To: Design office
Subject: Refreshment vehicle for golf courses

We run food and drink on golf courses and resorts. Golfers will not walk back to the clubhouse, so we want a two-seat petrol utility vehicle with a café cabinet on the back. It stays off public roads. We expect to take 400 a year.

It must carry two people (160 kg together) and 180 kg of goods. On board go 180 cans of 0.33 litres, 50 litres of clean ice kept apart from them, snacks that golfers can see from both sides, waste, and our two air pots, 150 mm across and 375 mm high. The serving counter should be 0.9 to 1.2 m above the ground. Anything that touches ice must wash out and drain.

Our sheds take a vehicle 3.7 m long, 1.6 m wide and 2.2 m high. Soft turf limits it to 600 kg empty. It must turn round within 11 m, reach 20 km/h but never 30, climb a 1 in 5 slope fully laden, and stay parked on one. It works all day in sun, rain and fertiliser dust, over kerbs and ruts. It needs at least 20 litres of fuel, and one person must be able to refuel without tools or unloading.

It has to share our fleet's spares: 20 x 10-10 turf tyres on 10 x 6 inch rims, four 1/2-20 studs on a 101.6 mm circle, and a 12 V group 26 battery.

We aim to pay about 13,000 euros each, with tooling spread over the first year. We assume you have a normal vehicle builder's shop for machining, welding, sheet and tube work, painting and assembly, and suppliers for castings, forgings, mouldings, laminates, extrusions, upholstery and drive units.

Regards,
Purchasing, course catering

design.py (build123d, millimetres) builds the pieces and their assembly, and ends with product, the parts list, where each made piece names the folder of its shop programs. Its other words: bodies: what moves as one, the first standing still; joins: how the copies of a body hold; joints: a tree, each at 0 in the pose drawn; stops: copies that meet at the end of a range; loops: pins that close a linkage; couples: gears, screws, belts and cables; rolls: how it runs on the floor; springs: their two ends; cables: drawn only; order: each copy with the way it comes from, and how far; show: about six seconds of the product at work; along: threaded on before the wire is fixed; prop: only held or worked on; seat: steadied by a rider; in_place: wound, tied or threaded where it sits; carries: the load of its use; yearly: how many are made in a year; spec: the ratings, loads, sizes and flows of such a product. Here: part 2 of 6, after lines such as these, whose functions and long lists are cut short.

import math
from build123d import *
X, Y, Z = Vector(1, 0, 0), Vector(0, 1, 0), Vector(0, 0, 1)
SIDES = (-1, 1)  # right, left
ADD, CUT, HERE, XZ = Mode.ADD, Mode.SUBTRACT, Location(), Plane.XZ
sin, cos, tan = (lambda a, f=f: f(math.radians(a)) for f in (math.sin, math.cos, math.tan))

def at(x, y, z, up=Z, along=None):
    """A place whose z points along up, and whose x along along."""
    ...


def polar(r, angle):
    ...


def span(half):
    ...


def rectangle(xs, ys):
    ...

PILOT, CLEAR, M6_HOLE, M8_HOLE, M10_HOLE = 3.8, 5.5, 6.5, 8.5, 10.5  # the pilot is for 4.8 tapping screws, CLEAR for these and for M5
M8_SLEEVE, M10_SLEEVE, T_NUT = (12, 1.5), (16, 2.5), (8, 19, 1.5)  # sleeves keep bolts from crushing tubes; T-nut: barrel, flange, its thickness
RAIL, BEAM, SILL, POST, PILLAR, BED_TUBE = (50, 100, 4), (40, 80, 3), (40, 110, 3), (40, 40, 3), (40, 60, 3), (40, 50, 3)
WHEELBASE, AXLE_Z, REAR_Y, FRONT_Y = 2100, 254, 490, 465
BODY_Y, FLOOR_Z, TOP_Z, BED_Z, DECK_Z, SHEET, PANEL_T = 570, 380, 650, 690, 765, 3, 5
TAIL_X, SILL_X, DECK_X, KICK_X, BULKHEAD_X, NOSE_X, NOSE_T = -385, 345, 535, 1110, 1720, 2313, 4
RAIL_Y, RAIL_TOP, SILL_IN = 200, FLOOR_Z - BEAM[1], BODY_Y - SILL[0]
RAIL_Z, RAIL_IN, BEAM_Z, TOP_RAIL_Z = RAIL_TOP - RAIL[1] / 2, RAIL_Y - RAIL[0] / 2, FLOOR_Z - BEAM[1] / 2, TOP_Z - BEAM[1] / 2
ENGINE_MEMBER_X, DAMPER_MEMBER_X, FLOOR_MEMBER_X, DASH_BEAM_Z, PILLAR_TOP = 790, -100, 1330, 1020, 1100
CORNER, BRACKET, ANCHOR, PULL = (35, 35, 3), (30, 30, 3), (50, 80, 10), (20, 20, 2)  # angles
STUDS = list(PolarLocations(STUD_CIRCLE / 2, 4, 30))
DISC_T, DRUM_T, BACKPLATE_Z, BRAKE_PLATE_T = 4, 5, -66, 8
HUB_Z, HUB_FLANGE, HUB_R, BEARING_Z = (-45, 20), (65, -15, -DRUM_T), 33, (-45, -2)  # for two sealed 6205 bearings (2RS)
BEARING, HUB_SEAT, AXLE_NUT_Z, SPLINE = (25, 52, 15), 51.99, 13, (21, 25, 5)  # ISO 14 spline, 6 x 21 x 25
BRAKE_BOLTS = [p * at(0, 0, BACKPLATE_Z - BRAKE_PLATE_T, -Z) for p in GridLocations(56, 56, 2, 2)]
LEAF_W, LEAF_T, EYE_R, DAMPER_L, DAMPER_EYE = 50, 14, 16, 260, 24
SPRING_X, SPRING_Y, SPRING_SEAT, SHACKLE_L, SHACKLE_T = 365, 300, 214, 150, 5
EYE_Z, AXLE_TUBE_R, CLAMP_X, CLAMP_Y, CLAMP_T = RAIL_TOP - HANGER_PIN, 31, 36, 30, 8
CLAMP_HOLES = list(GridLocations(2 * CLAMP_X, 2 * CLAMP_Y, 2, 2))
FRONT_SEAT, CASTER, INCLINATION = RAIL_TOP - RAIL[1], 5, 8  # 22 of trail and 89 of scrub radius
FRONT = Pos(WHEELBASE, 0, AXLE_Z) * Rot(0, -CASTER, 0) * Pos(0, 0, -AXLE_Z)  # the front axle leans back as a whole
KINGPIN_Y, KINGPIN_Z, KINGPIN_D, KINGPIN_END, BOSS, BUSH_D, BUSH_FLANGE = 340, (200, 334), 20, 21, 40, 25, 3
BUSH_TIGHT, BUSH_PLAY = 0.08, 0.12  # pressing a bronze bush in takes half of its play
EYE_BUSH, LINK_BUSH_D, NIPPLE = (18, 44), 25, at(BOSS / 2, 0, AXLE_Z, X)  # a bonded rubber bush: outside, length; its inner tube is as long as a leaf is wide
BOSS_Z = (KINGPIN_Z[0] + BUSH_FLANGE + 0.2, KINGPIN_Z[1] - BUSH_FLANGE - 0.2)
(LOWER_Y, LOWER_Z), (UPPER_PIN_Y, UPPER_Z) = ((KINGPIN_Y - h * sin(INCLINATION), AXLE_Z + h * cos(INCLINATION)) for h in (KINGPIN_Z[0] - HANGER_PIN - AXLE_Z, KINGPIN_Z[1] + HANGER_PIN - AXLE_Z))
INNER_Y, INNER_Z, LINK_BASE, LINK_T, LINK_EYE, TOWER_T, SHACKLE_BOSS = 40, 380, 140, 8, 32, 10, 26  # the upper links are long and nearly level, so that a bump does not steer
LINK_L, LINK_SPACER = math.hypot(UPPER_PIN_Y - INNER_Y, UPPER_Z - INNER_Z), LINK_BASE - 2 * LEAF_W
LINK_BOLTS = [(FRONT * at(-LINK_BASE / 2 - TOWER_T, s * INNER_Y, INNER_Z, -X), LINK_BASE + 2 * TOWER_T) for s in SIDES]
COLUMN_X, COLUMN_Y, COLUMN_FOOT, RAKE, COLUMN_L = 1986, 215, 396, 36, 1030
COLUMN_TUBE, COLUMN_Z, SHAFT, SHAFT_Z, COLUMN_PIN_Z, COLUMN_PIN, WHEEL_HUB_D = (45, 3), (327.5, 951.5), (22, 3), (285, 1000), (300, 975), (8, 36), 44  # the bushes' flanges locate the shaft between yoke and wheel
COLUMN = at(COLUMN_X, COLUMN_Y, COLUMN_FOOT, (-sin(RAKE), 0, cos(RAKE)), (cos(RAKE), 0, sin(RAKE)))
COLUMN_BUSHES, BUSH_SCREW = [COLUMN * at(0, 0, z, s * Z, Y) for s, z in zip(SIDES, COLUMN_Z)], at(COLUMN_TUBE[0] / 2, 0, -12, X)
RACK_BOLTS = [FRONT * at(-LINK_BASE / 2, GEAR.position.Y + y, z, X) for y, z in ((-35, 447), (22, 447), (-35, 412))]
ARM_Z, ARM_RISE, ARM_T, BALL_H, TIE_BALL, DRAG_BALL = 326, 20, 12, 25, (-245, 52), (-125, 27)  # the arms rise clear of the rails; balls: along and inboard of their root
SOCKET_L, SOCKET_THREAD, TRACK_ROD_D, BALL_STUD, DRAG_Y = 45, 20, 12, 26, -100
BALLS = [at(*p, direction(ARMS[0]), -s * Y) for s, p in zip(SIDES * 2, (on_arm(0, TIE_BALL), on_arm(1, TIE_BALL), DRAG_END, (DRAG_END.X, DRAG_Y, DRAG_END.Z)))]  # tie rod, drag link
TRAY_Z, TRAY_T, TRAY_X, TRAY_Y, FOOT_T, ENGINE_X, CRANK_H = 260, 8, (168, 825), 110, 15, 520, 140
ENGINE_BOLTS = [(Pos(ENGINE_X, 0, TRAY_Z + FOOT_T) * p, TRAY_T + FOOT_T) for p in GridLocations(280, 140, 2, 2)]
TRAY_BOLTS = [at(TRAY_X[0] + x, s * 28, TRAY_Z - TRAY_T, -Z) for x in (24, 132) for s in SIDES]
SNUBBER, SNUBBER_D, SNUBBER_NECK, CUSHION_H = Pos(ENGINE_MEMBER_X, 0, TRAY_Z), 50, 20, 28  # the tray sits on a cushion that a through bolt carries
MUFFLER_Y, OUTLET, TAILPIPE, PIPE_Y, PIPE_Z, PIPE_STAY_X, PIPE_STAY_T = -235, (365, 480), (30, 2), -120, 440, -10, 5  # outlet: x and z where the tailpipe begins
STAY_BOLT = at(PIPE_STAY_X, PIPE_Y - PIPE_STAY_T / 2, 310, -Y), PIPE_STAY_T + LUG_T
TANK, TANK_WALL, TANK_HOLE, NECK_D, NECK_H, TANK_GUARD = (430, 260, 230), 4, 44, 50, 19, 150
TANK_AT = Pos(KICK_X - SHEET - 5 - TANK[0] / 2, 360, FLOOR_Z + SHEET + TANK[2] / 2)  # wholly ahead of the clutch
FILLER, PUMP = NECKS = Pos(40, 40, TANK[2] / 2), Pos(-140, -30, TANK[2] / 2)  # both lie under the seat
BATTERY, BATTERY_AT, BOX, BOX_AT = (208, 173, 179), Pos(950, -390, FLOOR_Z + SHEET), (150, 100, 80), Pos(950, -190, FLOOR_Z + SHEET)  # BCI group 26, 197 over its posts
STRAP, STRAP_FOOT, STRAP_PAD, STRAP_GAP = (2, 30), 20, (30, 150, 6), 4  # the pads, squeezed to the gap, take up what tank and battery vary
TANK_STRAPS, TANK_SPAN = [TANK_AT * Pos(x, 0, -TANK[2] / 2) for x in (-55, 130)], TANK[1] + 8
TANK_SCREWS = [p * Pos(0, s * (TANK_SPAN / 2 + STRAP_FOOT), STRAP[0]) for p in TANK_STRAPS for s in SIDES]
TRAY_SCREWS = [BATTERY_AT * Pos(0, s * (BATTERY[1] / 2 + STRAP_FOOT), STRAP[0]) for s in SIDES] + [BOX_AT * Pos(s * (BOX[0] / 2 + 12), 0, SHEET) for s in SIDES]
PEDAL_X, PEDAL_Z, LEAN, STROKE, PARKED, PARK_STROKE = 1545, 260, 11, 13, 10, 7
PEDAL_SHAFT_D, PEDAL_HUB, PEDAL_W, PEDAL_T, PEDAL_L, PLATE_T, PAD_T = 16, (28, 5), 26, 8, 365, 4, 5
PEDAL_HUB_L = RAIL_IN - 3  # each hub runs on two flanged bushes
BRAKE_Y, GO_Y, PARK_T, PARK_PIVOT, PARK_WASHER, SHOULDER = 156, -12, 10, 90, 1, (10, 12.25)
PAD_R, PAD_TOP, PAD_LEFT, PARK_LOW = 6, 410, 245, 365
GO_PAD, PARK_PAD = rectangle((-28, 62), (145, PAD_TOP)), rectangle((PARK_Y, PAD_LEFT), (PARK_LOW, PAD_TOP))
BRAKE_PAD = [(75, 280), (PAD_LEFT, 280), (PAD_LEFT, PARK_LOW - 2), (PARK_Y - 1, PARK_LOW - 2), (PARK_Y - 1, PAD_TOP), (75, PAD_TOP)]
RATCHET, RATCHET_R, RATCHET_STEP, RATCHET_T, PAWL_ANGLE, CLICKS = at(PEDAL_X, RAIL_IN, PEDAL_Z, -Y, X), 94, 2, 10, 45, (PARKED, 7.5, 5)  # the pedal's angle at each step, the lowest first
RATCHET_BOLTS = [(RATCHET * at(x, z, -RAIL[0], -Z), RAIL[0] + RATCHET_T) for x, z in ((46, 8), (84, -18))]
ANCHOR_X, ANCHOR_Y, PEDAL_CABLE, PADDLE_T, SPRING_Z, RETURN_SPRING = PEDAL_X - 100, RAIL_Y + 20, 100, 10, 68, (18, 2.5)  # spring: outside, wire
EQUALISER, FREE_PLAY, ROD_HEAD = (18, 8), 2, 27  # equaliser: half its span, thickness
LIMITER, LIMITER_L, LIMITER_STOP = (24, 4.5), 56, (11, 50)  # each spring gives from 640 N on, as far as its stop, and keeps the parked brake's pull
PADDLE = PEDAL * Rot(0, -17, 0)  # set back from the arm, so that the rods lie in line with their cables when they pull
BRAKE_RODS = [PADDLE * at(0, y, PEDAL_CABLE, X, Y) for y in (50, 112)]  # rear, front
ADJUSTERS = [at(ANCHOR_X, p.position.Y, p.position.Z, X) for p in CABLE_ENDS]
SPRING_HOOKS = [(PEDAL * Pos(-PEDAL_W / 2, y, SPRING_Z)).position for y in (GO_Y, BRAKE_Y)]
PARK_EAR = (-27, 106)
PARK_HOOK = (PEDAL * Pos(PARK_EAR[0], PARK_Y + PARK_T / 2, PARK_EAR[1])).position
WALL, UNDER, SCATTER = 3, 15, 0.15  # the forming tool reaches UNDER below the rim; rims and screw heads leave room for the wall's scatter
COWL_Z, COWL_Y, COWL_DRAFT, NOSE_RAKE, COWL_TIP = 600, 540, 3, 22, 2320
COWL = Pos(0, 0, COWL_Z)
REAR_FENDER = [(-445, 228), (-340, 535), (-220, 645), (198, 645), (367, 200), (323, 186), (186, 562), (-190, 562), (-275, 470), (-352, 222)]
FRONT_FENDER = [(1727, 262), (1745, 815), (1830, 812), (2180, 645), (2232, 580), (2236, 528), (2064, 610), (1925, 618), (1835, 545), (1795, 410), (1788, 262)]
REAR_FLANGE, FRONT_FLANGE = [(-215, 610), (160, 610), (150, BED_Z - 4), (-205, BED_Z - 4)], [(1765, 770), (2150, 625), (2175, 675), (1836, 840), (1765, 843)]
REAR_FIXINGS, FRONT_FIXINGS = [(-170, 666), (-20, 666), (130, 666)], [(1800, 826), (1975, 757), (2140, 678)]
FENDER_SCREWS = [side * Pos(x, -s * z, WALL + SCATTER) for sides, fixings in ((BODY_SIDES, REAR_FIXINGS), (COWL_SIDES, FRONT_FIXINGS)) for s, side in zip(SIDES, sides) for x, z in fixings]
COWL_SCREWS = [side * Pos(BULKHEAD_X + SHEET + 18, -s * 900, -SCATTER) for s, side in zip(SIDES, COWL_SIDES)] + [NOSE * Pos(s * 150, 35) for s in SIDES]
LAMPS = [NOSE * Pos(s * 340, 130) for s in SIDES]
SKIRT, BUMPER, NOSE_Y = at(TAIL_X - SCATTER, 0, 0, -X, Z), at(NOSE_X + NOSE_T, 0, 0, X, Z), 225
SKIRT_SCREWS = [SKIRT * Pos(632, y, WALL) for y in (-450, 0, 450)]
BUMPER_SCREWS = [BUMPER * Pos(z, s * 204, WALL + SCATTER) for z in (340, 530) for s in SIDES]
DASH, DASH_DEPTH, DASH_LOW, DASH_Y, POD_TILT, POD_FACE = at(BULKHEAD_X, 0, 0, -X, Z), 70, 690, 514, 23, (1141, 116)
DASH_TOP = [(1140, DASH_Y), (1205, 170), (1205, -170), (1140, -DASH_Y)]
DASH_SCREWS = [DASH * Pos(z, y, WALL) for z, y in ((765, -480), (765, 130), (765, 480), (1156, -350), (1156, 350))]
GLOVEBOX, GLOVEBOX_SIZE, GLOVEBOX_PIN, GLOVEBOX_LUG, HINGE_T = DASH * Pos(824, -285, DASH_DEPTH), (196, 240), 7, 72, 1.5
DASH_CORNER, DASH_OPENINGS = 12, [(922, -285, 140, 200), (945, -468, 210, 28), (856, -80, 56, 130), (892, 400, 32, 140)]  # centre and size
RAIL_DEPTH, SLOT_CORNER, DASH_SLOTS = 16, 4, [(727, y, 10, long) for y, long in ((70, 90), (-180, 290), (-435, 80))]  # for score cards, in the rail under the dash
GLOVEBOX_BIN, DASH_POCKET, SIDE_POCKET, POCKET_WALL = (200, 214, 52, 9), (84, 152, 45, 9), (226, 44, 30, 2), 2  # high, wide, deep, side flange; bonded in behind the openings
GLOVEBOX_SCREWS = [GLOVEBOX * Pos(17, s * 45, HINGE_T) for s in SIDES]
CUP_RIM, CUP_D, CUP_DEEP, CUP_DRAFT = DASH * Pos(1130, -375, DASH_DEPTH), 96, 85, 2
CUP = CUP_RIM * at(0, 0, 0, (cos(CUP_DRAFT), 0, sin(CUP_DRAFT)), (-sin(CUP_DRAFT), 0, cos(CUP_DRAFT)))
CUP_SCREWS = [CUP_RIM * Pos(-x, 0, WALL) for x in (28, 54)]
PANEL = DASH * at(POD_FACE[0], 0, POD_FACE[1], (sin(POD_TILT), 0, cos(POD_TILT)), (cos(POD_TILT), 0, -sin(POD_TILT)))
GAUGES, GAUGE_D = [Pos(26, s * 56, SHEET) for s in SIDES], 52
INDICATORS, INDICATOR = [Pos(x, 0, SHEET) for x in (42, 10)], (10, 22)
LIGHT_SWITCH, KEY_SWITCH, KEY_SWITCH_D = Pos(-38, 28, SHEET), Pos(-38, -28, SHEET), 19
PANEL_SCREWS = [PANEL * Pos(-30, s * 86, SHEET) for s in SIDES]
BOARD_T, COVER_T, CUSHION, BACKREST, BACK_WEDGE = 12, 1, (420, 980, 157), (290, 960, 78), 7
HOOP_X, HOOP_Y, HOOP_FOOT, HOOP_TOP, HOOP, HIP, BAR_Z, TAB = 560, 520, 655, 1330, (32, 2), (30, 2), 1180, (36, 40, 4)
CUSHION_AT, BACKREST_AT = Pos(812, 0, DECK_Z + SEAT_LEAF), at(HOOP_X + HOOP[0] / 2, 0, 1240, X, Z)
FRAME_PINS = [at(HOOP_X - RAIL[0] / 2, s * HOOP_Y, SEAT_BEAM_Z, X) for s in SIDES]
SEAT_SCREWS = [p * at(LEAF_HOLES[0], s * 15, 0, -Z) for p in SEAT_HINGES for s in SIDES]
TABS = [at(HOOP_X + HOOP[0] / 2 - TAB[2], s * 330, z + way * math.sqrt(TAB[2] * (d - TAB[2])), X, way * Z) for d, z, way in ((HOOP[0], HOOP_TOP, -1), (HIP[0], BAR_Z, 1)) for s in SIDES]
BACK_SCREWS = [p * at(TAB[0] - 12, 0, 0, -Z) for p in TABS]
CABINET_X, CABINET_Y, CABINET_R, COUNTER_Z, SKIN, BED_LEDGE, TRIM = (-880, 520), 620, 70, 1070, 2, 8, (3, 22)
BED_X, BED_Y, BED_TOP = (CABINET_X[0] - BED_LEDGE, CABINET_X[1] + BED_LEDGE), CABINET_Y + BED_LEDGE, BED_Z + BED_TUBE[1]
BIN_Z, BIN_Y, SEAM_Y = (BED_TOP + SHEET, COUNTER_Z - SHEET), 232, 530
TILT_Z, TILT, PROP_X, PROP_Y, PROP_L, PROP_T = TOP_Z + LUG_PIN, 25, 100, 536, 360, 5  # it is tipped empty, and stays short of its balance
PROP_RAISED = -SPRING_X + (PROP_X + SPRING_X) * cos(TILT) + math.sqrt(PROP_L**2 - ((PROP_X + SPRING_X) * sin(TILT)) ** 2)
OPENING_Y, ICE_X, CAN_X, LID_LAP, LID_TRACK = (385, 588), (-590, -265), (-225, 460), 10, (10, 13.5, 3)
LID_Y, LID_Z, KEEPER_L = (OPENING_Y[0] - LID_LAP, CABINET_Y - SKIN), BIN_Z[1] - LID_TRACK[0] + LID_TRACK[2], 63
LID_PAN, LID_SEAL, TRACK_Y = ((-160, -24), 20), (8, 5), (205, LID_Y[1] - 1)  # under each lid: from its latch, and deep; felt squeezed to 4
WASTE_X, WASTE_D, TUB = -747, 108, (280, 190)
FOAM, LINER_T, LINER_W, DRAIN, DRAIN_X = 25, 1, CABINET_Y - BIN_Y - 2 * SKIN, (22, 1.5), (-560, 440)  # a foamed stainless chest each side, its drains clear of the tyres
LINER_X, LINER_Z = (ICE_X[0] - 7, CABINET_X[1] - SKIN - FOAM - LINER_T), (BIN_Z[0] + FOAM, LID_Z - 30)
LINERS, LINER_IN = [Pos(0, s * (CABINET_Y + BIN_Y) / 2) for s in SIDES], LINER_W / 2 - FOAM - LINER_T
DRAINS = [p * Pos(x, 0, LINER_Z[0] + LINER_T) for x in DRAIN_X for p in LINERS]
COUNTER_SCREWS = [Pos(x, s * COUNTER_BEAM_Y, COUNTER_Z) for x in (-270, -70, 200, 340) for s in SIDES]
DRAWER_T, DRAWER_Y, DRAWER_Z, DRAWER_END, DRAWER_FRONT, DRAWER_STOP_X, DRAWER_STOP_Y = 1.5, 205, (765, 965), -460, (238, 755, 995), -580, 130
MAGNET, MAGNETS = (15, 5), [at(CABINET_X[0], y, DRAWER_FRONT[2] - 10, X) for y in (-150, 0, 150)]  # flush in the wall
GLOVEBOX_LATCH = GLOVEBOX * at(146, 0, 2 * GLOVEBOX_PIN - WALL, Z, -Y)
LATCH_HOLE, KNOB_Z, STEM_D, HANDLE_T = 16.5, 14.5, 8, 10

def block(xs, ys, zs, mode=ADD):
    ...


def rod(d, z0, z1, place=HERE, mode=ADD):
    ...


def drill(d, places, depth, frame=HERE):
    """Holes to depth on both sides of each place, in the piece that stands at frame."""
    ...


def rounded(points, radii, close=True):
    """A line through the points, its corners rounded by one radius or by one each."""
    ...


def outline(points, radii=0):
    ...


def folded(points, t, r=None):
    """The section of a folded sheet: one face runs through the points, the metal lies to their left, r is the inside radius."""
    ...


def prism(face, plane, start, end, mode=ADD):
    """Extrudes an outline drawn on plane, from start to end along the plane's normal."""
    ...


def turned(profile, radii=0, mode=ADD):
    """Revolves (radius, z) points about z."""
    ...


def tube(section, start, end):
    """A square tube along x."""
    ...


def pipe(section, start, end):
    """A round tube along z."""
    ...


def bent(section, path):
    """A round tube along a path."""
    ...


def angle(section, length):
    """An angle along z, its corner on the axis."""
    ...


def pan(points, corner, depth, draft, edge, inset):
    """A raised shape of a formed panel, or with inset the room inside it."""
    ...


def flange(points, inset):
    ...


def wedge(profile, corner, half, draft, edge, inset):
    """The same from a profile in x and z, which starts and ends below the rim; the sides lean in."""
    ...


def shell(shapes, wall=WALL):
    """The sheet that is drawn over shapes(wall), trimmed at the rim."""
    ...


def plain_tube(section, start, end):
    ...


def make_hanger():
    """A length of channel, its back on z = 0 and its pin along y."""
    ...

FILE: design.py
def make_bracket():
    with BuildPart() as part:
        angle(BRACKET, 60)
        drill(PILOT, [at(18, 0, 30, Y)], 5)
    return part.part

def make_spring_anchor():
    """An angle across the rails, which holds the pedals' springs and cables."""
    with BuildPart() as part:
        angle(ANCHOR, 2 * ANCHOR_Y)
        drill(4, [at(0, p.Z - RAIL_TOP, ANCHOR_Y + p.Y, X) for p in (*SPRING_HOOKS, PARK_HOOK)], 2 * ANCHOR[2])
        drill(M10_HOLE, [at(0, p.position.Z - RAIL_TOP, ANCHOR_Y + p.position.Y, X) for p in ADJUSTERS], 2 * ANCHOR[2])
    return part.part


def make_battery_tray():
    with BuildPart() as part:
        block((ENGINE_MEMBER_X - BEAM[0] / 2, KICK_X - SHEET), (-520, -125), (FLOOR_Z, FLOOR_Z + SHEET))
        drill(PILOT, TRAY_SCREWS, 10)
    return part.part


def make_prop_track():
    """The prop's bolt runs in the slot, and drops into the notch at its end."""
    r, end = M10_HOLE / 2, PROP_X + PROP_L
    with BuildPart() as part:
        with BuildSketch(XZ):
            add(outline(rectangle((PROP_RAISED - 25, end + 18), (TOP_Z, BED_Z - 4)), [0, 0, 8, 8]))
            add(outline([(PROP_RAISED - 5, TILT_Z + r), (PROP_RAISED - 5, TILT_Z - 14), (PROP_RAISED + 6, TILT_Z - 14), (PROP_RAISED + 6, TILT_Z - r), (end + 8, TILT_Z - r), (end + 8, TILT_Z + r)], [2, 5, 5, 1, 5, 5]), mode=CUT)
        extrude(amount=-PROP_T)
    return part.part


def make_bed_bumper():
    with BuildPart() as part:
        block(span(18), span(10), (TOP_Z, BED_Z))
    return part.part


# ---- Suspension
def leaf_spring(half, flat, rise):
    """A bought pack of leaves with bushed eyes, its seat on z = 0."""
    eye = rise - LEAF_T / 2
    with BuildPart() as part:
        prism(folded([(-half, eye), (-flat, -LEAF_T), (flat, -LEAF_T), (half, eye)], LEAF_T, 200), XZ, *span(LEAF_W / 2))
        for s in SIDES:
            rod(2 * EYE_R, *span(LEAF_W / 2), at(s * half, 0, rise, Y))
        drill(M10_HOLE, [at(s * half, 0, rise, Y) for s in SIDES], LEAF_W)
    return part.part


def make_rear_spring():
    return leaf_spring(SPRING_X, 90, EYE_Z - SPRING_SEAT)


def make_front_spring():
    return leaf_spring(LOWER_Y, 90, LOWER_Z - FRONT_SEAT)


def make_spring_plate():
    with BuildPart() as part:
        with BuildSketch():
            RectangleRounded(2 * CLAMP_X + 34, 2 * CLAMP_Y + 34, 12)
            with Locations(CLAMP_HOLES):
                Circle(M10_HOLE / 2, mode=CUT)
        extrude(amount=CLAMP_T)
    return part.part


def u_bolt_path():
    return rounded([(-CLAMP_X, 0, -80), (-CLAMP_X, 0, CLAMP_X), (CLAMP_X, 0, CLAMP_X), (CLAMP_X, 0, -80)], CLAMP_X, close=False)


def make_u_bolt():
    with BuildPart() as part:
        bent((10, 0), u_bolt_path())
    return part.part


def link_plate(length, width, t):
    with BuildPart() as part:
        with BuildSketch():
            SlotCenterToCenter(length, width)
            with GridLocations(length, 0, 2, 1):
                Circle(M10_HOLE / 2, mode=CUT)
        extrude(amount=t / 2, both=True)
    return part.part


def make_shackle():
    return link_plate(SHACKLE_L, 32, SHACKLE_T)


def make_prop_rod():
    return link_plate(PROP_L, 26, PROP_T)


def make_damper():
    """Its bump rubber and its inner rebound stop end the axle's travel."""
    with BuildPart() as part:
        turned([(0, 0), (8, 0), (8, 24), (17, 37), (17, 150), (7, 150), (7, 180), (10, 180), (11.5, 228), (7, 228), (7, DAMPER_L), (0, DAMPER_L)])
        for z in (0, DAMPER_L):
            rod(30, *span(DAMPER_EYE / 2), at(0, 0, z, X))
        drill(M10_HOLE, [at(0, 0, z, X) for z in (0, DAMPER_L)], DAMPER_EYE)
    return part.part


def make_upper_link():
    """An A-plate between three eyes."""
    x0, x1, wide, narrow = LINK_EYE / 2, LINK_L - LINK_EYE / 2, LINK_BASE / 2 - 5, EYE_BUSH[1] / 2 - 2
    side = [(x0, wide), (x0 + 20, wide), (x1 - 25, narrow), (x1, narrow)]
    with BuildPart() as part:
        with BuildSketch():
            add(outline([(x, -y) for x, y in side] + side[::-1], [0, 40, 40, 0] * 2))
        extrude(amount=LINK_T / 2, both=True)
    return part.part


def make_link_eye():
    with BuildPart() as part:
        rod(LINK_EYE, *span(EYE_BUSH[1] / 2))
        drill(LINK_BUSH_D, [HERE], EYE_BUSH[1])
    return part.part


def make_link_spacer():
    with BuildPart() as part:
        pipe(M10_SLEEVE, *span(LINK_SPACER / 2))
    return part.part


def tower_plate(top, radii, bolts=()):
    """It stands between the rails and carries the upper links; its top runs from left to right."""
    low, high = FRONT_SEAT + 12, RAIL_TOP - 10
    with BuildPart() as part:
        prism(outline([(-RAIL_IN, high), (-RAIL_IN, low), (RAIL_IN, low), (RAIL_IN, high), *top], [0] * 4 + radii), Plane.YZ, *span(TOWER_T / 2))
        drill(M10_HOLE, [*(p for p, _ in LINK_BOLTS), *bolts], LINK_BASE, FRONT)
    return part.part


def make_link_plate():
    return tower_plate([(s * (INNER_Y + 25), INNER_Z + 25) for s in SIDES[::-1]], [25, 25])


def make_rack_plate():
    return tower_plate([(RAIL_IN - 3, 467), (70, 467), (-INNER_Y - 25, INNER_Z + 25)], [15, 25, 25], RACK_BOLTS)


def make_clevis():
    with BuildPart() as part:
        add(make_hanger())
        drill(12.5, [HERE], 10)
    return part.part


def revolved(profile):
    with BuildPart() as part:
        turned(profile)
    return part.part


def make_kingpin():
    half, r = (KINGPIN_Z[1] - KINGPIN_Z[0]) / 2, (KINGPIN_D - BUSH_PLAY) / 2
    end = [(r, half - 0.5), (r - 0.5, half), (6, half), (6, half + KINGPIN_END - 1.2), (4.8, half + KINGPIN_END), (0, half + KINGPIN_END)]  # M12
    return revolved([(q, -z) for q, z in end[::-1]] + end)


def bush(bore, outside, length, flange_d, flange_t):
    """The shoulder lies on z = 0, and the bush reaches down from it."""
    r = outside / 2
    return revolved([(bore / 2, -length), (r - 0.5, -length), (r, 1 - length), (r, 0), (flange_d / 2, 0), (flange_d / 2, flange_t), (bore / 2, flange_t)])


def make_kingpin_bush():
    return bush(KINGPIN_D, BUSH_D + BUSH_TIGHT, 25, 34, BUSH_FLANGE)


def make_spindle_boss():
    with BuildPart() as part:
        block(span(BOSS / 2), span(BOSS / 2), BOSS_Z)
        rod(BUSH_D, *BOSS_Z, mode=CUT)
        drill(6, [NIPPLE], 10)  # M6
    return part.part


def make_stub_axle():
    """x points up; its root is sawn to the kingpin's inclination."""
    root, r, end = KINGPIN_Y + BOSS / 2 / cos(INCLINATION) - FRONT_Y, BEARING[0] / 2, AXLE_NUT_Z + 27
    with BuildPart() as part:
        turned([(0, root - 5), (16, root - 5), (16, HUB_Z[0]), (r, HUB_Z[0]), (r, AXLE_NUT_Z - 2), (r - 1, AXLE_NUT_Z - 1), (8.2, AXLE_NUT_Z - 1), (8.2, AXLE_NUT_Z + 3), (10, AXLE_NUT_Z + 3), (10, end - 1.8), (8.2, end), (0, end)])  # 6205 seats, M20
        split(bisect_by=Plane((0, 0, root), z_dir=(sin(INCLINATION), 0, cos(INCLINATION))))
    return part.part


def make_brake_plate():
    with BuildPart() as part:
        with BuildSketch(Plane.XY.offset(BACKPLATE_Z)):
            RectangleRounded(84, 84, 12)
            Circle(16.2, mode=CUT)
        extrude(amount=-BRAKE_PLATE_T)
        drill(M8_HOLE, BRAKE_BOLTS, 10)
    return part.part


def make_steering_arm():
    """Cranked to pass the rack's bellows at full lock. Its slope opens a vee at the boss, which the weld fills."""
    (x, y), (u, v) = TIE_BALL, DRAG_BALL
    with BuildPart() as part:
        with BuildSketch():
            add(outline([(0, -16), (0, 16), (u, v + 16), (x + 65, 26), (x + 35, 30), (x + 4, y + 26), (x - 24, y + 4), (x + 24, -2)], [0, 0, 30, 40, 25, 15, 15, 50]))
        extrude(amount=ARM_T / 2, both=True)
        drill(M10_HOLE, [Pos(*DRAG_BALL), Pos(*TIE_BALL)], ARM_T)
    return part.part


def hub(bore):
    (z0, z1), (r, f0, f1) = HUB_Z, HUB_FLANGE
    with BuildPart() as part:
        turned([*bore, (HUB_R - 1, z0), (HUB_R, z0 + 1), (HUB_R, f0), (r, f0), (r, f1), (HUB_R, f1), (HUB_R, z1 - 1), (HUB_R - 1, z1)])
        drill(13, STUDS, 30)
    return part.part


def make_front_hub():
    r, inner = HUB_SEAT / 2, BEARING_Z[0] + BEARING[2]
    return hub([(r, HUB_Z[1]), (r, BEARING_Z[1]), (r - 3, BEARING_Z[1]), (r - 3, inner), (r, inner), (r, HUB_Z[0])])


def spline_points(play=0):
    """Six straight splines; the corners between them lie inside the small diameter."""
    (small, large, _), half = SPLINE, SPLINE[2] / 2 - play
    return [tuple(Vector(x, y).rotate(Axis.Z, 60 * k))[:2] for k in range(6) for x, y in ((small / 2 - 1, -half), (large / 2 - 5 * play, -half), (large / 2 - 5 * play, half), (small / 2 - 1, half))]

def make_rear_hub():
    r, cap = SPLINE[0] / 2, HUB_SEAT / 2
    with BuildPart() as part:
        add(hub([(cap, HUB_Z[1]), (cap, AXLE_NUT_Z), (r, AXLE_NUT_Z), (r, HUB_Z[0])]))
        prism(outline(spline_points()), Plane.XY, HUB_Z[0], AXLE_NUT_Z, CUT)
    return part.part


def make_bearing_spacer():
    with BuildPart() as part:
        pipe((32, 3), BEARING_Z[0] + BEARING[2], BEARING_Z[1])
    return part.part


# ---- Steering
def track_rod(a, b):
    with BuildPart() as part:
        rod(TRACK_ROD_D, *span((b.position - a.position).length / 2 - SOCKET_L + SOCKET_THREAD))  # M12, right hand at one end and left hand at the other: turning it sets the toe
    return part.part


def make_tie_rod():
    return track_rod(*BALLS[:2])


def make_drag_link():
    return track_rod(*BALLS[2:])


def make_column_tube():
    with BuildPart() as part:
        pipe(COLUMN_TUBE, *COLUMN_Z)
        drill(4, [p * BUSH_SCREW for p in COLUMN_BUSHES], 10, COLUMN)
    return part.part


def make_column_bush():
    with BuildPart() as part:
        add(bush(SHAFT[0] + 0.3, COLUMN_TUBE[0] - 2 * COLUMN_TUBE[1] - 0.2, 25, COLUMN_TUBE[0] - 1, 3))
        drill(2.6, [BUSH_SCREW], 15)
    return part.part


def make_steering_shaft():
    with BuildPart() as part:
        pipe(SHAFT, *SHAFT_Z)
        drill(COLUMN_PIN[0], [at(0, 0, z, Y) for z in COLUMN_PIN_Z], SHAFT[0])
    return part.part


# ---- Pedals
def make_pedal_shaft():
    half = RAIL_Y + RAIL[0] / 2
    with BuildPart() as part:
        rod(PEDAL_SHAFT_D, *span(half + 12))
        drill(4, [at(0, 0, s * (half + 2.5), X) for s in SIDES], PEDAL_SHAFT_D)
    return part.part


def make_pedal_hub():
    with BuildPart() as part:
        pipe(PEDAL_HUB, *span(PEDAL_HUB_L / 2))
    return part.part


def make_cable_paddle():
    """It stands on the brake pedal's hub, and pulls the two rods through their springs."""
    ys = [p.position.Y for p in BRAKE_RODS]
    with BuildPart() as part:
        with BuildSketch(Plane.YZ):
            add(outline(rectangle((ys[0] - 18, ys[1] + 18), (PEDAL_HUB[0] / 2, PEDAL_CABLE + 15)), [0, 0, 8, 8]))
        extrude(amount=PADDLE_T / 2, both=True)
        drill(M8_HOLE, BRAKE_RODS, PADDLE_T, PADDLE)
    return part.part


def make_equaliser():
    """It rocks on its rod's head; the nipples of one axle's two cables lie behind its holes."""
    half, t = EQUALISER
    with BuildPart() as part:
        with BuildSketch():
            SlotCenterToCenter(2 * half, 22)
        extrude(amount=t / 2, both=True)
        drill(11, [HERE], t)
        drill(M6_HOLE, [Pos(s * half, 0) for s in SIDES], t)
    return part.part


def make_limiter_spring():
    with BuildPart() as part:
        pipe(LIMITER, 0, LIMITER_L)
    return part.part


def make_ratchet():
    """Round the pedals' shaft. The pawl slides along a greased land and drops from step to step; the steps are undercut to its swing, so that the brake's pull holds it in."""
    roots = [(RATCHET_R + k * RATCHET_STEP, PAWL_ANGLE - LEAN - click + 0.6 * k) for k, click in enumerate(CLICKS)]
    steps = [polar(RATCHET_R, 18), *(p for r, a in roots for p in (polar(r, a), polar(r + RATCHET_STEP, a + 0.45)))]
    with BuildPart() as part:
        with BuildSketch():
            add(outline([(30, -8), (72, -34), (100, -34), *steps, polar(101, 40), (30, 26)], [10, 10, 10] + [0] * len(steps) + [3, 10]))
        extrude(amount=RATCHET_T)
        drill(M8_HOLE, [p for p, _ in RATCHET_BOLTS], 2 * RAIL[0], RATCHET)
    return part.part


def make_pedal_arm():
    half = PEDAL_W / 2
    with BuildPart() as part:
        with BuildSketch(XZ):
            add(outline(rectangle(span(half), (0, PEDAL_L)), [0, 0, 20, 0]))
            Circle(22)
            Circle(PEDAL_HUB[0] / 2 + 0.15, mode=CUT)
            with Locations((0, PARK_PIVOT)):
                Circle(M8_HOLE / 2, mode=CUT)
            with Locations((0, SPRING_Z)):
                Circle(4, mode=CUT)
        extrude(amount=PEDAL_T / 2, both=True)
    return part.part


def tread(corners, t):
    """A plate or pad in y and z, from x = 0 toward the driver."""
    with BuildPart() as part:
        prism(outline(corners, PAD_R), Plane.YZ, -t, 0)
    return part.part


def make_brake_tread():
    return tread(BRAKE_PAD, PLATE_T)


def make_brake_pad():
    return tread(BRAKE_PAD, PAD_T)


def make_go_tread():
    return tread(GO_PAD, PLATE_T)


def make_go_pad():
    return tread(GO_PAD, PAD_T)


def make_park_tread():
    return tread(PARK_PAD, PEDAL_T)


def make_park_lever():
    """Pressed, it sets its pawl on the ratchet and takes the brake down with it; pressing the brake again lets its spring draw the pawl out."""
    nose = [polar(RATCHET_R + h, PAWL_ANGLE + a) for h, a in ((10, 2), (0.3, -0.17), (0.3, -2.6), (10, -3.6))]
    released = Pos(0, PARK_PIVOT) * Rot(0, 0, PARK_STROKE) * Pos(0, -PARK_PIVOT)
    with BuildPart() as part:
        with BuildSketch(XZ):
            add(outline([(-PEDAL_W / 2, PARK_PIVOT), (10, PARK_PIVOT), (10, 250), (-2, 385), (-PEDAL_W / 2, 385)], [0, 0, 200, 5, 0]))
            with Locations((0, PARK_PIVOT)):
                Circle(16)
            add(released * outline([(5, 77), (48, 93), *nose, (96, 82), (58, 118), (0, 110)], [0, 15, 0, 0, 0, 0, 8, 25, 0]))
            add(Pos(*PARK_EAR) * Rot(0, 0, LEAN) * outline(rectangle((0, 22), span(10)), [2, 0, 0, 2]))
        extrude(amount=-PARK_T)
        drill(SHOULDER[0] + 0.1, [at(0, 0, PARK_PIVOT, Y)], PARK_T)
        drill(5, [at(PARK_EAR[0] + 7.5, 0, PARK_EAR[1] + 1.5, Y)], PARK_T)
    return part.part


def coil(hook):
    with BuildPart() as part:
        pipe(RETURN_SPRING, 0, hook.X - ANCHOR_X)
    return part.part


def make_pedal_spring():
    return coil(SPRING_HOOKS[0])


def make_park_spring():
    return coil(PARK_HOOK)


# ---- Engine bay
def make_engine_tray():
    with BuildPart() as part:
        prism(folded([(TRAY_Y, TRAY_Z - 55), (TRAY_Y, TRAY_Z), (-TRAY_Y, TRAY_Z), (-TRAY_Y, TRAY_Z - 55)], TRAY_T, 18), Plane.YZ, *TRAY_X)
        drill(M10_HOLE, [*(p for p, _ in ENGINE_BOLTS), *TRAY_BOLTS], 25)
        drill(SNUBBER_NECK + 0.5, [SNUBBER], 25)
    return part.part


def tank_body(inset):
    with BuildPart() as part:
        Box(*(size - 2 * inset for size in TANK))
        fillet(part.edges(), 25 - inset)
    return part.part


def make_fuel_tank():
    with BuildPart() as part:
        add(tank_body(0))
        add(tank_body(TANK_WALL), mode=CUT)
        drill(TANK_HOLE, NECKS, 10)
    return part.part


def make_tank_tray():
    """Its rear edge stands up as a guard against the belt."""
    x, z, half = -TANK[0] / 2 - SHEET, -TANK[2] / 2 - SHEET, TANK_SPAN / 2 + STRAP_FOOT + 10
    with BuildPart() as part:
        prism(folded([(x, z + TANK_GUARD), (x, z), (KICK_X - SHEET - TANK_AT.position.X, z)], SHEET), XZ, -half, half)
        drill(PILOT, TANK_SCREWS, 10, TANK_AT)
    return part.part


def tailpipe_path():
    x, z = OUTLET
    return rounded([(x, MUFFLER_Y, z), (x - 115, MUFFLER_Y, z), (110, PIPE_Y, PIPE_Z), (-190, PIPE_Y, PIPE_Z), (-330, PIPE_Y, 170)], 75, close=False)


def make_tailpipe():
    """Over the axle, and out below the skirt."""
    with BuildPart() as part:
        bent(TAILPIPE, tailpipe_path())
    return part.part


def make_pipe_stay():
    x, _, z = STAY_BOLT[0].position
    with BuildPart() as part:
        with BuildSketch(XZ):
            add(outline([(x - 16, z - 16), (x + 16, z - 16), (x + 30, PIPE_Z - TAILPIPE[0] / 2), (x - 30, PIPE_Z - TAILPIPE[0] / 2)], [10, 10, 0, 0]))
            with Locations((x, z)):
                Circle(M10_HOLE / 2, mode=CUT)
        extrude(amount=PIPE_STAY_T / 2, both=True)
    return part.part


def strap_path(width, height):
    a, b, low = (width + STRAP[0]) / 2, width / 2 + STRAP_FOOT + 10, STRAP[0] / 2
    return rounded([(0, y, z + low) for y, z in ((-b, 0), (-a, 0), (-a, height), (a, height), (a, 0), (b, 0))], 2 * STRAP[0], close=False)


def strap(width, height):
    path = strap_path(width, height)
    with BuildPart() as part:
        with BuildSketch(Plane(path @ 0, Z, path % 0)):
            Rectangle(*STRAP)
        sweep(path=path)
        drill(CLEAR, [Pos(0, s * (width / 2 + STRAP_FOOT)) for s in SIDES], 5)
    return part.part


def make_tank_strap():
    return strap(TANK_SPAN, TANK[2] + STRAP_GAP)


def make_battery_strap():
    return strap(BATTERY[1], BATTERY[2] + STRAP_GAP)


def make_strap_pad():
    with BuildPart() as part:
        Box(*STRAP_PAD)
    return part.part


# ---- Body panels, thermoformed at this number
def cowl_shapes(inset):
    back, nose = BULKHEAD_X - 40, lambda z: (COWL_TIP - z * tan(NOSE_RAKE), z)
    body = wedge([nose(-2 * UNDER), nose(300), (1960, 430), (back, 505)], [140, 500], COWL_Y, COWL_DRAFT, 100, inset)
    bonnet = wedge([(2270, -2 * UNDER), (2165, 335), (1960, 468), (back, 555)], [260, 500], 480, 10, 200, inset)
    return [body, bonnet]


def make_cowl():
    with BuildPart() as part:
        shell(cowl_shapes)
        split(bisect_by=Plane.YZ.offset(BULKHEAD_X + SHEET + SCATTER))
        drill(CLEAR, COWL_SCREWS + FENDER_SCREWS[6:], 10, COWL)
        drill(16, LAMPS, 10, COWL)
    return part.part


def fender_shapes(points, corners, lip, depth, s):
    flip = lambda line: [(x, -s * z) for x, z in line][::-s]
    return lambda inset: [pan(flip(points), corners[::-s], depth, 6, 10, inset), flange(flip(lip), inset)]


def rear_fender_shapes(s):
    return fender_shapes(REAR_FENDER, [20, 200, 120, 90, 20, 20, 90, 120, 200, 20], REAR_FLANGE, 50, s)


def front_fender_shapes(s):
    return fender_shapes(FRONT_FENDER, [20, 30, 100, 100, 40, 18, 250, 120, 150, 200, 20], FRONT_FLANGE, 55, s)


def fender(shapes, fixings, s):
    with BuildPart() as part:
        shell(shapes(s))
        drill(CLEAR, [Pos(x, -s * z, WALL) for x, z in fixings], 5)
    return part.part


def make_right_rear_fender():
    return fender(rear_fender_shapes, REAR_FIXINGS, -1)


def make_left_rear_fender():
    return fender(rear_fender_shapes, REAR_FIXINGS, 1)


def make_right_front_fender():
    return fender(front_fender_shapes, FRONT_FIXINGS, -1)


def make_left_front_fender():
    return fender(front_fender_shapes, FRONT_FIXINGS, 1)


def skirt_shapes(inset):
    return [
        pan(rectangle((245, 615), span(BODY_Y)), 40, 45, 12, 22, inset),
        pan(rectangle((255, 390), span(510)), 40, 75, 12, 18, inset),
        pan([(265, -150), (590, -260), (590, 260), (265, 150)], 50, 100, 10, 20, inset),
        flange(rectangle((560, TOP_Z), span(520)), inset),
    ]


def make_rear_skirt():
    with BuildPart() as part:
        shell(skirt_shapes)
        drill(CLEAR, SKIRT_SCREWS, 5, SKIRT)
    return part.part


def bumper_shapes(inset):
    bars = [pan(rectangle((z, z + 60), span(160)), 24, 68, 6, 10, inset) for z in (385, 465)]
    return [pan(rectangle((235, 565), span(188)), 40, 55, 6, 18, inset), *bars, flange(rectangle((300, 580), span(NOSE_Y)), inset)]


def make_front_bumper():
    with BuildPart() as part:
        shell(bumper_shapes)
        drill(CLEAR, BUMPER_SCREWS, 5, BUMPER)
    return part.part


def dash_shapes(inset):
    on_pod = lambda up: (POD_FACE[0] + up * cos(POD_TILT), POD_FACE[1] - up * sin(POD_TILT))
    on_column = lambda x, z: ((p := (DASH.inverse() * COLUMN * Pos(x, 0, z)).position).X, p.Z)
    return [
        pan([(788, 4 - DASH_Y), (788, DASH_Y - 4), *((z - 24, y - math.copysign(4, y)) for z, y in DASH_TOP)], [40, 40, 60, 600, 600, 60], DASH_DEPTH, 8, 18, inset),
        wedge([(1220, -2 * UNDER), on_pod(80), on_pod(-84), (990, 140), (905, 80), (893, -2 * UNDER)], [22, 30, 80, 40], 138, 5, 18, inset),
        Pos(0, COLUMN_Y) * wedge([(1000, -2 * UNDER), on_column(48, 690), on_column(-48, 690), on_column(-48, 350)], [26, 26], 62, 5, 18, inset),
        pan(rectangle((820, 1030), (-458, -408)), 23, 90, 5, 12, inset),
        pan(rectangle((704, 750), (-500, 140)), 20, RAIL_DEPTH, 25, 9, inset),
        flange(rectangle((DASH_LOW - 20, 830), span(DASH_Y + 20)), inset),
        *(flange(rectangle((1100, 1168), (s * 350 - 25, s * 350 + 25)), inset) for s in SIDES),
    ]


def make_dash():
    with BuildPart() as part:
        shell(dash_shapes)
        block((DASH_LOW, 1300), span(DASH_Y), (0, 200), Mode.INTERSECT)
        for openings, corner, depth in ((DASH_OPENINGS, DASH_CORNER, DASH_DEPTH), (DASH_SLOTS, SLOT_CORNER, RAIL_DEPTH)):
            with BuildSketch(Plane.XY.offset(depth)):
                for x, y, high, wide in openings:
                    with Locations((x, y)):
                        RectangleRounded(high, wide, corner)
            extrude(amount=5, both=True, mode=CUT)
        drill(CLEAR, DASH_SCREWS, 5, DASH)
        drill(CLEAR, GLOVEBOX_SCREWS + CUP_SCREWS + PANEL_SCREWS, 12, DASH)
        drill(COLUMN_TUBE[0] + 3, [COLUMN * Pos(0, 0, 690)], 10, DASH)
        drill(GAUGE_D + 4, [PANEL * p for p in GAUGES], 12, DASH)
        drill(26, [PANEL * p for p in (*INDICATORS, LIGHT_SWITCH, KEY_SWITCH)], 12, DASH)
    return part.part


def pocket_shapes(size):
    high, wide, deep, lip = size
    return lambda inset: [pan(rectangle(span(high / 2), span(wide / 2)), 16, deep, 4, 8, inset), pan(rectangle(span(high / 2 + 9), span(wide / 2 + lip)), 18, POCKET_WALL, 5, 4, inset)]


def pocket(size):
    with BuildPart() as part:
        shell(pocket_shapes(size), POCKET_WALL)
    return part.part


def make_glovebox_bin():
    return pocket(GLOVEBOX_BIN)


def make_dash_pocket():
    return pocket(DASH_POCKET)


def make_side_pocket():
    return pocket(SIDE_POCKET)


def make_instrument_panel():
    with BuildPart() as part:
        with BuildSketch():
            add(outline([(-62, -70), (-30, -102), (45, -102), (64, -83), (64, 83), (45, 102), (-30, 102), (-62, 70)], 15))
            with Locations([p * Pos(0, 0, -SHEET) for p in INDICATORS]):
                Rectangle(*INDICATOR, mode=CUT)
            with Locations(LIGHT_SWITCH * Pos(0, 0, -SHEET)):
                Rectangle(19, 12.7, mode=CUT)
        extrude(amount=SHEET)
        drill(GAUGE_D, GAUGES, 5)
        drill(KEY_SWITCH_D, [KEY_SWITCH], 5)
        drill(CLEAR, PANEL_SCREWS, 5, PANEL)
    return part.part


def drafted(face, z, amount, draft=1, both=False):
    with BuildPart() as part:
        extrude(Pos(0, 0, z) * face, amount, dir=Z, both=both, taper=draft)
    return part.part

def glovebox_hollow():
    (high, wide), deep = GLOVEBOX_SIZE, 2 * GLOVEBOX_PIN - WALL
    return [drafted(outline(rectangle((GLOVEBOX_PIN + WALL, high - WALL), span(wide / 2 - WALL)), 9), 0, deep), drafted(outline(rectangle((2, 15), span(GLOVEBOX_LUG - 0.2)), 0.5), 0, deep)]


def glovebox_moulding():
    high, wide = GLOVEBOX_SIZE
    with BuildPart() as lug:
        prism(outline(rectangle((-5, GLOVEBOX_PIN + 2), (GLOVEBOX_PIN - 5, GLOVEBOX_PIN + 5)), [5, 0, 0, 5]), XZ, -GLOVEBOX_LUG - 15, 0)
        add(drafted(outline(rectangle(span(20), (GLOVEBOX_LUG, GLOVEBOX_LUG + 4))), GLOVEBOX_PIN, GLOVEBOX_PIN, both=True), mode=Mode.INTERSECT)
    with BuildPart() as part:
        add(drafted(outline(rectangle((GLOVEBOX_PIN, high), span(wide / 2)), 12), GLOVEBOX_PIN, GLOVEBOX_PIN, both=True))
        fillet(part.edges().group_by(Axis.Z)[-1], 2)
        add(glovebox_hollow(), mode=CUT)
        add([lug.part, lug.part.mirror(XZ)])
    return part.part


def make_glovebox_door():
    with BuildPart() as part:
        add(glovebox_moulding())
        drill(4, [at(0, 0, GLOVEBOX_PIN, Y)], GLOVEBOX_SIZE[1])
        drill(LATCH_HOLE, [GLOVEBOX_LATCH], 5, GLOVEBOX)
    return part.part


def make_glovebox_hinge():
    ear = GLOVEBOX_LUG - 0.3
    with BuildPart() as part:
        prism(folded([(-ear, GLOVEBOX_PIN + 4.5), (-ear, 0), (ear, 0), (ear, GLOVEBOX_PIN + 4.5)], HINGE_T), Plane.YZ, -5, 5)
        block((0, 24), span(58), (0, HINGE_T))
        drill(4.2, [at(0, 0, GLOVEBOX_PIN, Y)], GLOVEBOX_LUG)
        drill(CLEAR, GLOVEBOX_SCREWS, 5, GLOVEBOX)
    return part.part


def cup_body(inset):
    """Its rim lies on z = 0, and its flat back at x = 0."""
    with BuildPart() as part:
        extrude(outline(rectangle((inset, CUP_D - inset), span(CUP_D / 2 - inset)), [r - inset for r in (24, 46, 46, 24)]), CUP_DEEP - inset, dir=-Z, taper=CUP_DRAFT)
        fillet(part.edges().group_by(Axis.Z)[0], 10 - inset)
    return part.part


def cup_moulding():
    with BuildPart() as part:
        add(cup_body(0))
        add(cup_body(WALL), mode=CUT)
        prism(outline([(-12, 0), (-9, -65), (9, -65), (12, 0)], [0, 6, 6, 0]), Plane.YZ, CUP_D / 2, CUP_D, CUT)  # for a mug's handle
    return part.part


def make_cup_holder():
    with BuildPart() as part:
        add(cup_moulding())
        drill(CLEAR, CUP_SCREWS, 2 * WALL, CUP)
    return part.part


# ---- Seat
def pad_shapes(size, slope=0):
    """An upholstered pad; slope thins it toward x."""

    def shapes(inset):
        long, wide, high = size
        with BuildPart() as part:
            with BuildSketch(Plane.XY.offset(-UNDER)):
                RectangleRounded(long - 2 * inset, wide - 2 * inset, 45 - inset)
            extrude(amount=high + 3 * UNDER, taper=2)
            split(bisect_by=Plane((0, 0, high - inset), z_dir=(-sin(slope), 0, -cos(slope))))
            fillet(part.faces().sort_by(Axis.Z)[-1].edges(), 30 - inset)
        return [part.part]

    return shapes


def cover(shapes):
    """Vinyl."""
    with BuildPart() as part:
        shell(shapes, COVER_T)
    return part.part


def foam(shapes):
    with BuildPart() as part:
        add(shapes(COVER_T))
        split(bisect_by=Plane.XY.offset(BOARD_T))
    return part.part


def board(size, screws, frame):
    inset = COVER_T + (UNDER + BOARD_T) * tan(2)
    with BuildPart() as part:
        with BuildSketch():
            RectangleRounded(size[0] - 2 * inset, size[1] - 2 * inset, 45 - inset)
        extrude(amount=BOARD_T)
        with Locations([Pos(p.X, p.Y, BOARD_T) for p in ((frame.inverse() * screw).position for screw in screws)]):
            CounterBoreHole(T_NUT[0] / 2, T_NUT[1] / 2 + 0.5, T_NUT[2])
    return part.part


def make_cushion_board():
    return board(CUSHION, SEAT_SCREWS, CUSHION_AT)


def make_cushion_foam():
    with BuildPart() as part:
        add(foam(pad_shapes(CUSHION)))
        with BuildSketch(Plane.XY.offset(BOARD_T)):  # cored from below
            with GridLocations(130, 150, 3, 6):
                Circle(30)
        extrude(amount=70, taper=5, mode=CUT)
    return part.part


def make_cushion_cover():
    return cover(pad_shapes(CUSHION))


def make_backrest_board():
    return board(BACKREST, BACK_SCREWS, BACKREST_AT)


def make_backrest_foam():
    return foam(pad_shapes(BACKREST, BACK_WEDGE))


def make_backrest_cover():
    return cover(pad_shapes(BACKREST, BACK_WEDGE))


def hoop_path():
    return rounded([(0, y, z) for y, z in ((-HOOP_Y, HOOP_FOOT), (-HOOP_Y, HOOP_TOP), (HOOP_Y, HOOP_TOP), (HOOP_Y, HOOP_FOOT))], 120, close=False)


def make_back_frame():
    """Its legs end under the deck, open so that they drain."""
    with BuildPart() as part:
        bent(HOOP, hoop_path())
        drill(8, FRAME_PINS, RAIL[0], Pos(HOOP_X, 0))
    return part.part


def make_back_bar():
    with BuildPart() as part:
        pipe(HIP, *span(HOOP_Y - 5))
        drill(HOOP[0], [at((HIP[0] - HOOP[0]) / 2, 0, s * HOOP_Y, Y) for s in SIDES], HIP[0])  # coped to the frame
    return part.part


def hip_path():
    low, reach, r, slope = 812, 200, 135, 15
    apex = reach + r / tan(slope / 2)
    return rounded([(2, 0, low + (apex - 2) * tan(slope)), (apex, 0, low), (2, 0, low)], r, close=False)


def make_hip_restraint():
    with BuildPart() as part:
        bent(HIP, hip_path())
        rod(HOOP[0] + 0.2, DECK_Z, HOOP_TOP, mode=CUT)  # coped to the frame
    return part.part


def make_back_tab():
    with BuildPart() as part:
        with BuildSketch():
            add(outline(rectangle((0, TAB[0]), span(TAB[1] / 2)), [0, 8, 8, 0]))
        extrude(amount=TAB[2])
        drill(M6_HOLE, BACK_SCREWS[:1], 10, TABS[0])
    return part.part


# ---- Lower cabinet
def mitred(half):
    """A side of the bed's frame; its outside faces -y."""
    with BuildPart() as part:
        tube(BED_TUBE, -half, half)
        for s in SIDES:
            split(bisect_by=Plane((s * half, -BED_TUBE[0] / 2, 0), z_dir=(-s, -1, 0)))
    return part.part


def make_bed_side():
    return mitred((BED_X[1] - BED_X[0]) / 2)


def make_bed_end():
    return mitred(BED_Y)


def make_bed_member():
    return plain_tube(BED_TUBE, *span(BED_Y - BED_TUBE[0]))


def cabinet_plan():
    return outline(rectangle(CABINET_X, span(CABINET_Y)), [CABINET_R, 0, 0, CABINET_R])


def make_bed_floor():
    with BuildPart() as part:
        with BuildSketch(Plane.XY.offset(BED_TOP)):
            add(cabinet_plan())
        extrude(amount=SHEET)
        drill(DRAIN[0] + 4, DRAINS, 2 * FOAM)
    return part.part


def make_cabinet_side():
    with BuildPart() as part:
        prism(folded([(CABINET_X[0], -SEAM_Y), (CABINET_X[0], -CABINET_Y), (CABINET_X[1], -CABINET_Y)], SKIN, CABINET_R - SKIN), Plane.XY, *span((BIN_Z[1] - BIN_Z[0]) / 2))
    return part.part


def make_cabinet_rear():
    with BuildPart() as part:
        with BuildSketch(Plane.YZ.offset(CABINET_X[0])):
            add(outline(rectangle(span(SEAM_Y), BIN_Z)))
            add(outline(rectangle(span(BIN_Y - 1), (DRAWER_Z[0] - 2, DRAWER_Z[1] + 8)), 2), mode=CUT)
        extrude(amount=SKIN)
        drill(MAGNET[0] + 0.2, MAGNETS, 5)
    return part.part


def make_cabinet_front():
    with BuildPart() as part:
        block((CABINET_X[1] - SKIN, CABINET_X[1]), span(CABINET_Y - SKIN), BIN_Z)
    return part.part


def make_bin_wall():
    with BuildPart() as part:
        block((CABINET_X[0] + SKIN, CABINET_X[1] - SKIN), span(SKIN / 2), (BIN_Z[0], BIN_Z[1] - LID_TRACK[0]))
    return part.part


def make_bin_divider():
    with BuildPart() as part:
        block((-SKIN, 0), span(LINER_W / 2), BIN_Z)
    return part.part


def make_counter_beam():
    with BuildPart() as part:
        tube(POST, CABINET_X[0] + SKIN, CABINET_X[1] - SKIN)
        drill(PILOT, [Pos(p.position.X, 0, POST[1] / 2) for p in COUNTER_SCREWS[::2]], 5)
    return part.part


def make_liner():
    """A trough; its flanges cover the foam."""
    (low, top), wall, edge = LINER_Z, LINER_IN + LINER_T, LINER_W / 2 - 1
    with BuildPart() as part:
        prism(folded([(-edge, top - LINER_T), (-wall, top - LINER_T), (-wall, low), (wall, low), (wall, top - LINER_T), (edge, top - LINER_T)], LINER_T), Plane.YZ, *LINER_X)
        drill(DRAIN[0] + 0.2, DRAINS[::2], 5, LINERS[0])
    return part.part


def make_liner_end():
    """Its wet face lies on x = 0."""
    with BuildPart() as part:
        prism(folded([(FOAM, LINER_Z[1]), (0, LINER_Z[1]), (0, LINER_Z[0])], LINER_T), XZ, *span(LINER_W / 2 - 1))
    return part.part


def make_liner_divider():
    """It keeps the clean ice from the cans."""
    side = [(LINER_IN, LINER_Z[0] + LINER_T), (LINER_IN, LINER_Z[1]), (LINER_W / 2 - 1, LINER_Z[1]), (LINER_W / 2 - 1, BIN_Z[1] - 1)]
    with BuildPart() as part:
        prism(outline(side + [(-y, z) for y, z in side[::-1]], [LINER_T] + [0] * 6 + [LINER_T]), Plane.YZ, *span(LINER_T / 2))
    return part.part


def make_drain_tube():
    with BuildPart() as part:
        pipe(DRAIN, -60, 0)
    return part.part


def make_floor_foam():
    with BuildPart() as part:
        block((LINER_X[0] - LINER_T - FOAM, LINER_X[1] + LINER_T + FOAM), span(LINER_W / 2), (BIN_Z[0], LINER_Z[0]))
        drill(DRAIN[0] + 4, DRAINS[::2], 2 * FOAM, LINERS[0])
    return part.part


def wall_foam(xs, ys):
    with BuildPart() as part:
        block(xs, ys, (LINER_Z[0], LINER_Z[1] - 2 * LINER_T))
    return part.part


def make_side_foam():
    return wall_foam(LINER_X, span(FOAM / 2))


def make_end_foam():
    return wall_foam((LINER_T, LINER_T + FOAM), span(LINER_W / 2))


def channel(length):
    """A lid's or the drawer's track, along x, open toward y."""
    high, leg, t = LID_TRACK
    with BuildPart() as part:
        block(span(length / 2), (0, leg), span(high / 2))
        block(span(length / 2), (t, leg), span(high / 2 - t), CUT)
    return part.part


def make_lid_track():
    return channel(TRACK_Y[1] - TRACK_Y[0])


def make_drawer_track():
    return channel(DRAWER_END - CABINET_X[0] - SKIN)


def make_counter():
    with BuildPart() as part:
        with BuildSketch(Plane.XY.offset(BIN_Z[1])):
            add(cabinet_plan())
            add([outline(rectangle(xs, [s * y for y in OPENING_Y]), 3) for xs in (ICE_X, CAN_X) for s in SIDES], mode=CUT)
            with Locations((WASTE_X, 0)):
                Circle(WASTE_D / 2 + 4.1, mode=CUT)
        extrude(amount=SHEET)
        drill(CLEAR, COUNTER_SCREWS, 5)
    return part.part


def trim_path():
    (x0, x1), out = CABINET_X, TRIM[0] / 2
    return rounded([(x1, -CABINET_Y - out), (x0 - out, -CABINET_Y - out), (x0 - out, CABINET_Y + out), (x1, CABINET_Y + out)], CABINET_R + out, close=False)


def make_counter_trim():
    path = trim_path()
    with BuildPart() as part:
        with BuildSketch(Plane(path @ 0, Y, path % 0)):
            Rectangle(*TRIM)
        sweep(path=path)
    return part.part


def lid(xs):
    """Around its latch; x points outboard."""
    with BuildPart() as part:
        with BuildSketch():
            add(outline(rectangle((KEEPER_L - LID_Y[1] + LID_Y[0], KEEPER_L), span((xs[1] - xs[0]) / 2 + LID_LAP)), 4))
            Circle(LATCH_HOLE / 2, mode=CUT)
        extrude(amount=SHEET)
    return part.part


def make_ice_lid():
    return lid(ICE_X)


def make_can_lid():
    return lid(CAN_X)


def lid_pan(xs):
    """Bonded under the lid's foam, it stiffens the lid."""
    (a, b), deep = LID_PAN
    with BuildPart() as part:
        prism(folded([(a, 0), (a, -deep - LINER_T), (b, -deep - LINER_T), (b, 0)], LINER_T), XZ, *span((xs[1] - xs[0]) / 2 - 3))
    return part.part
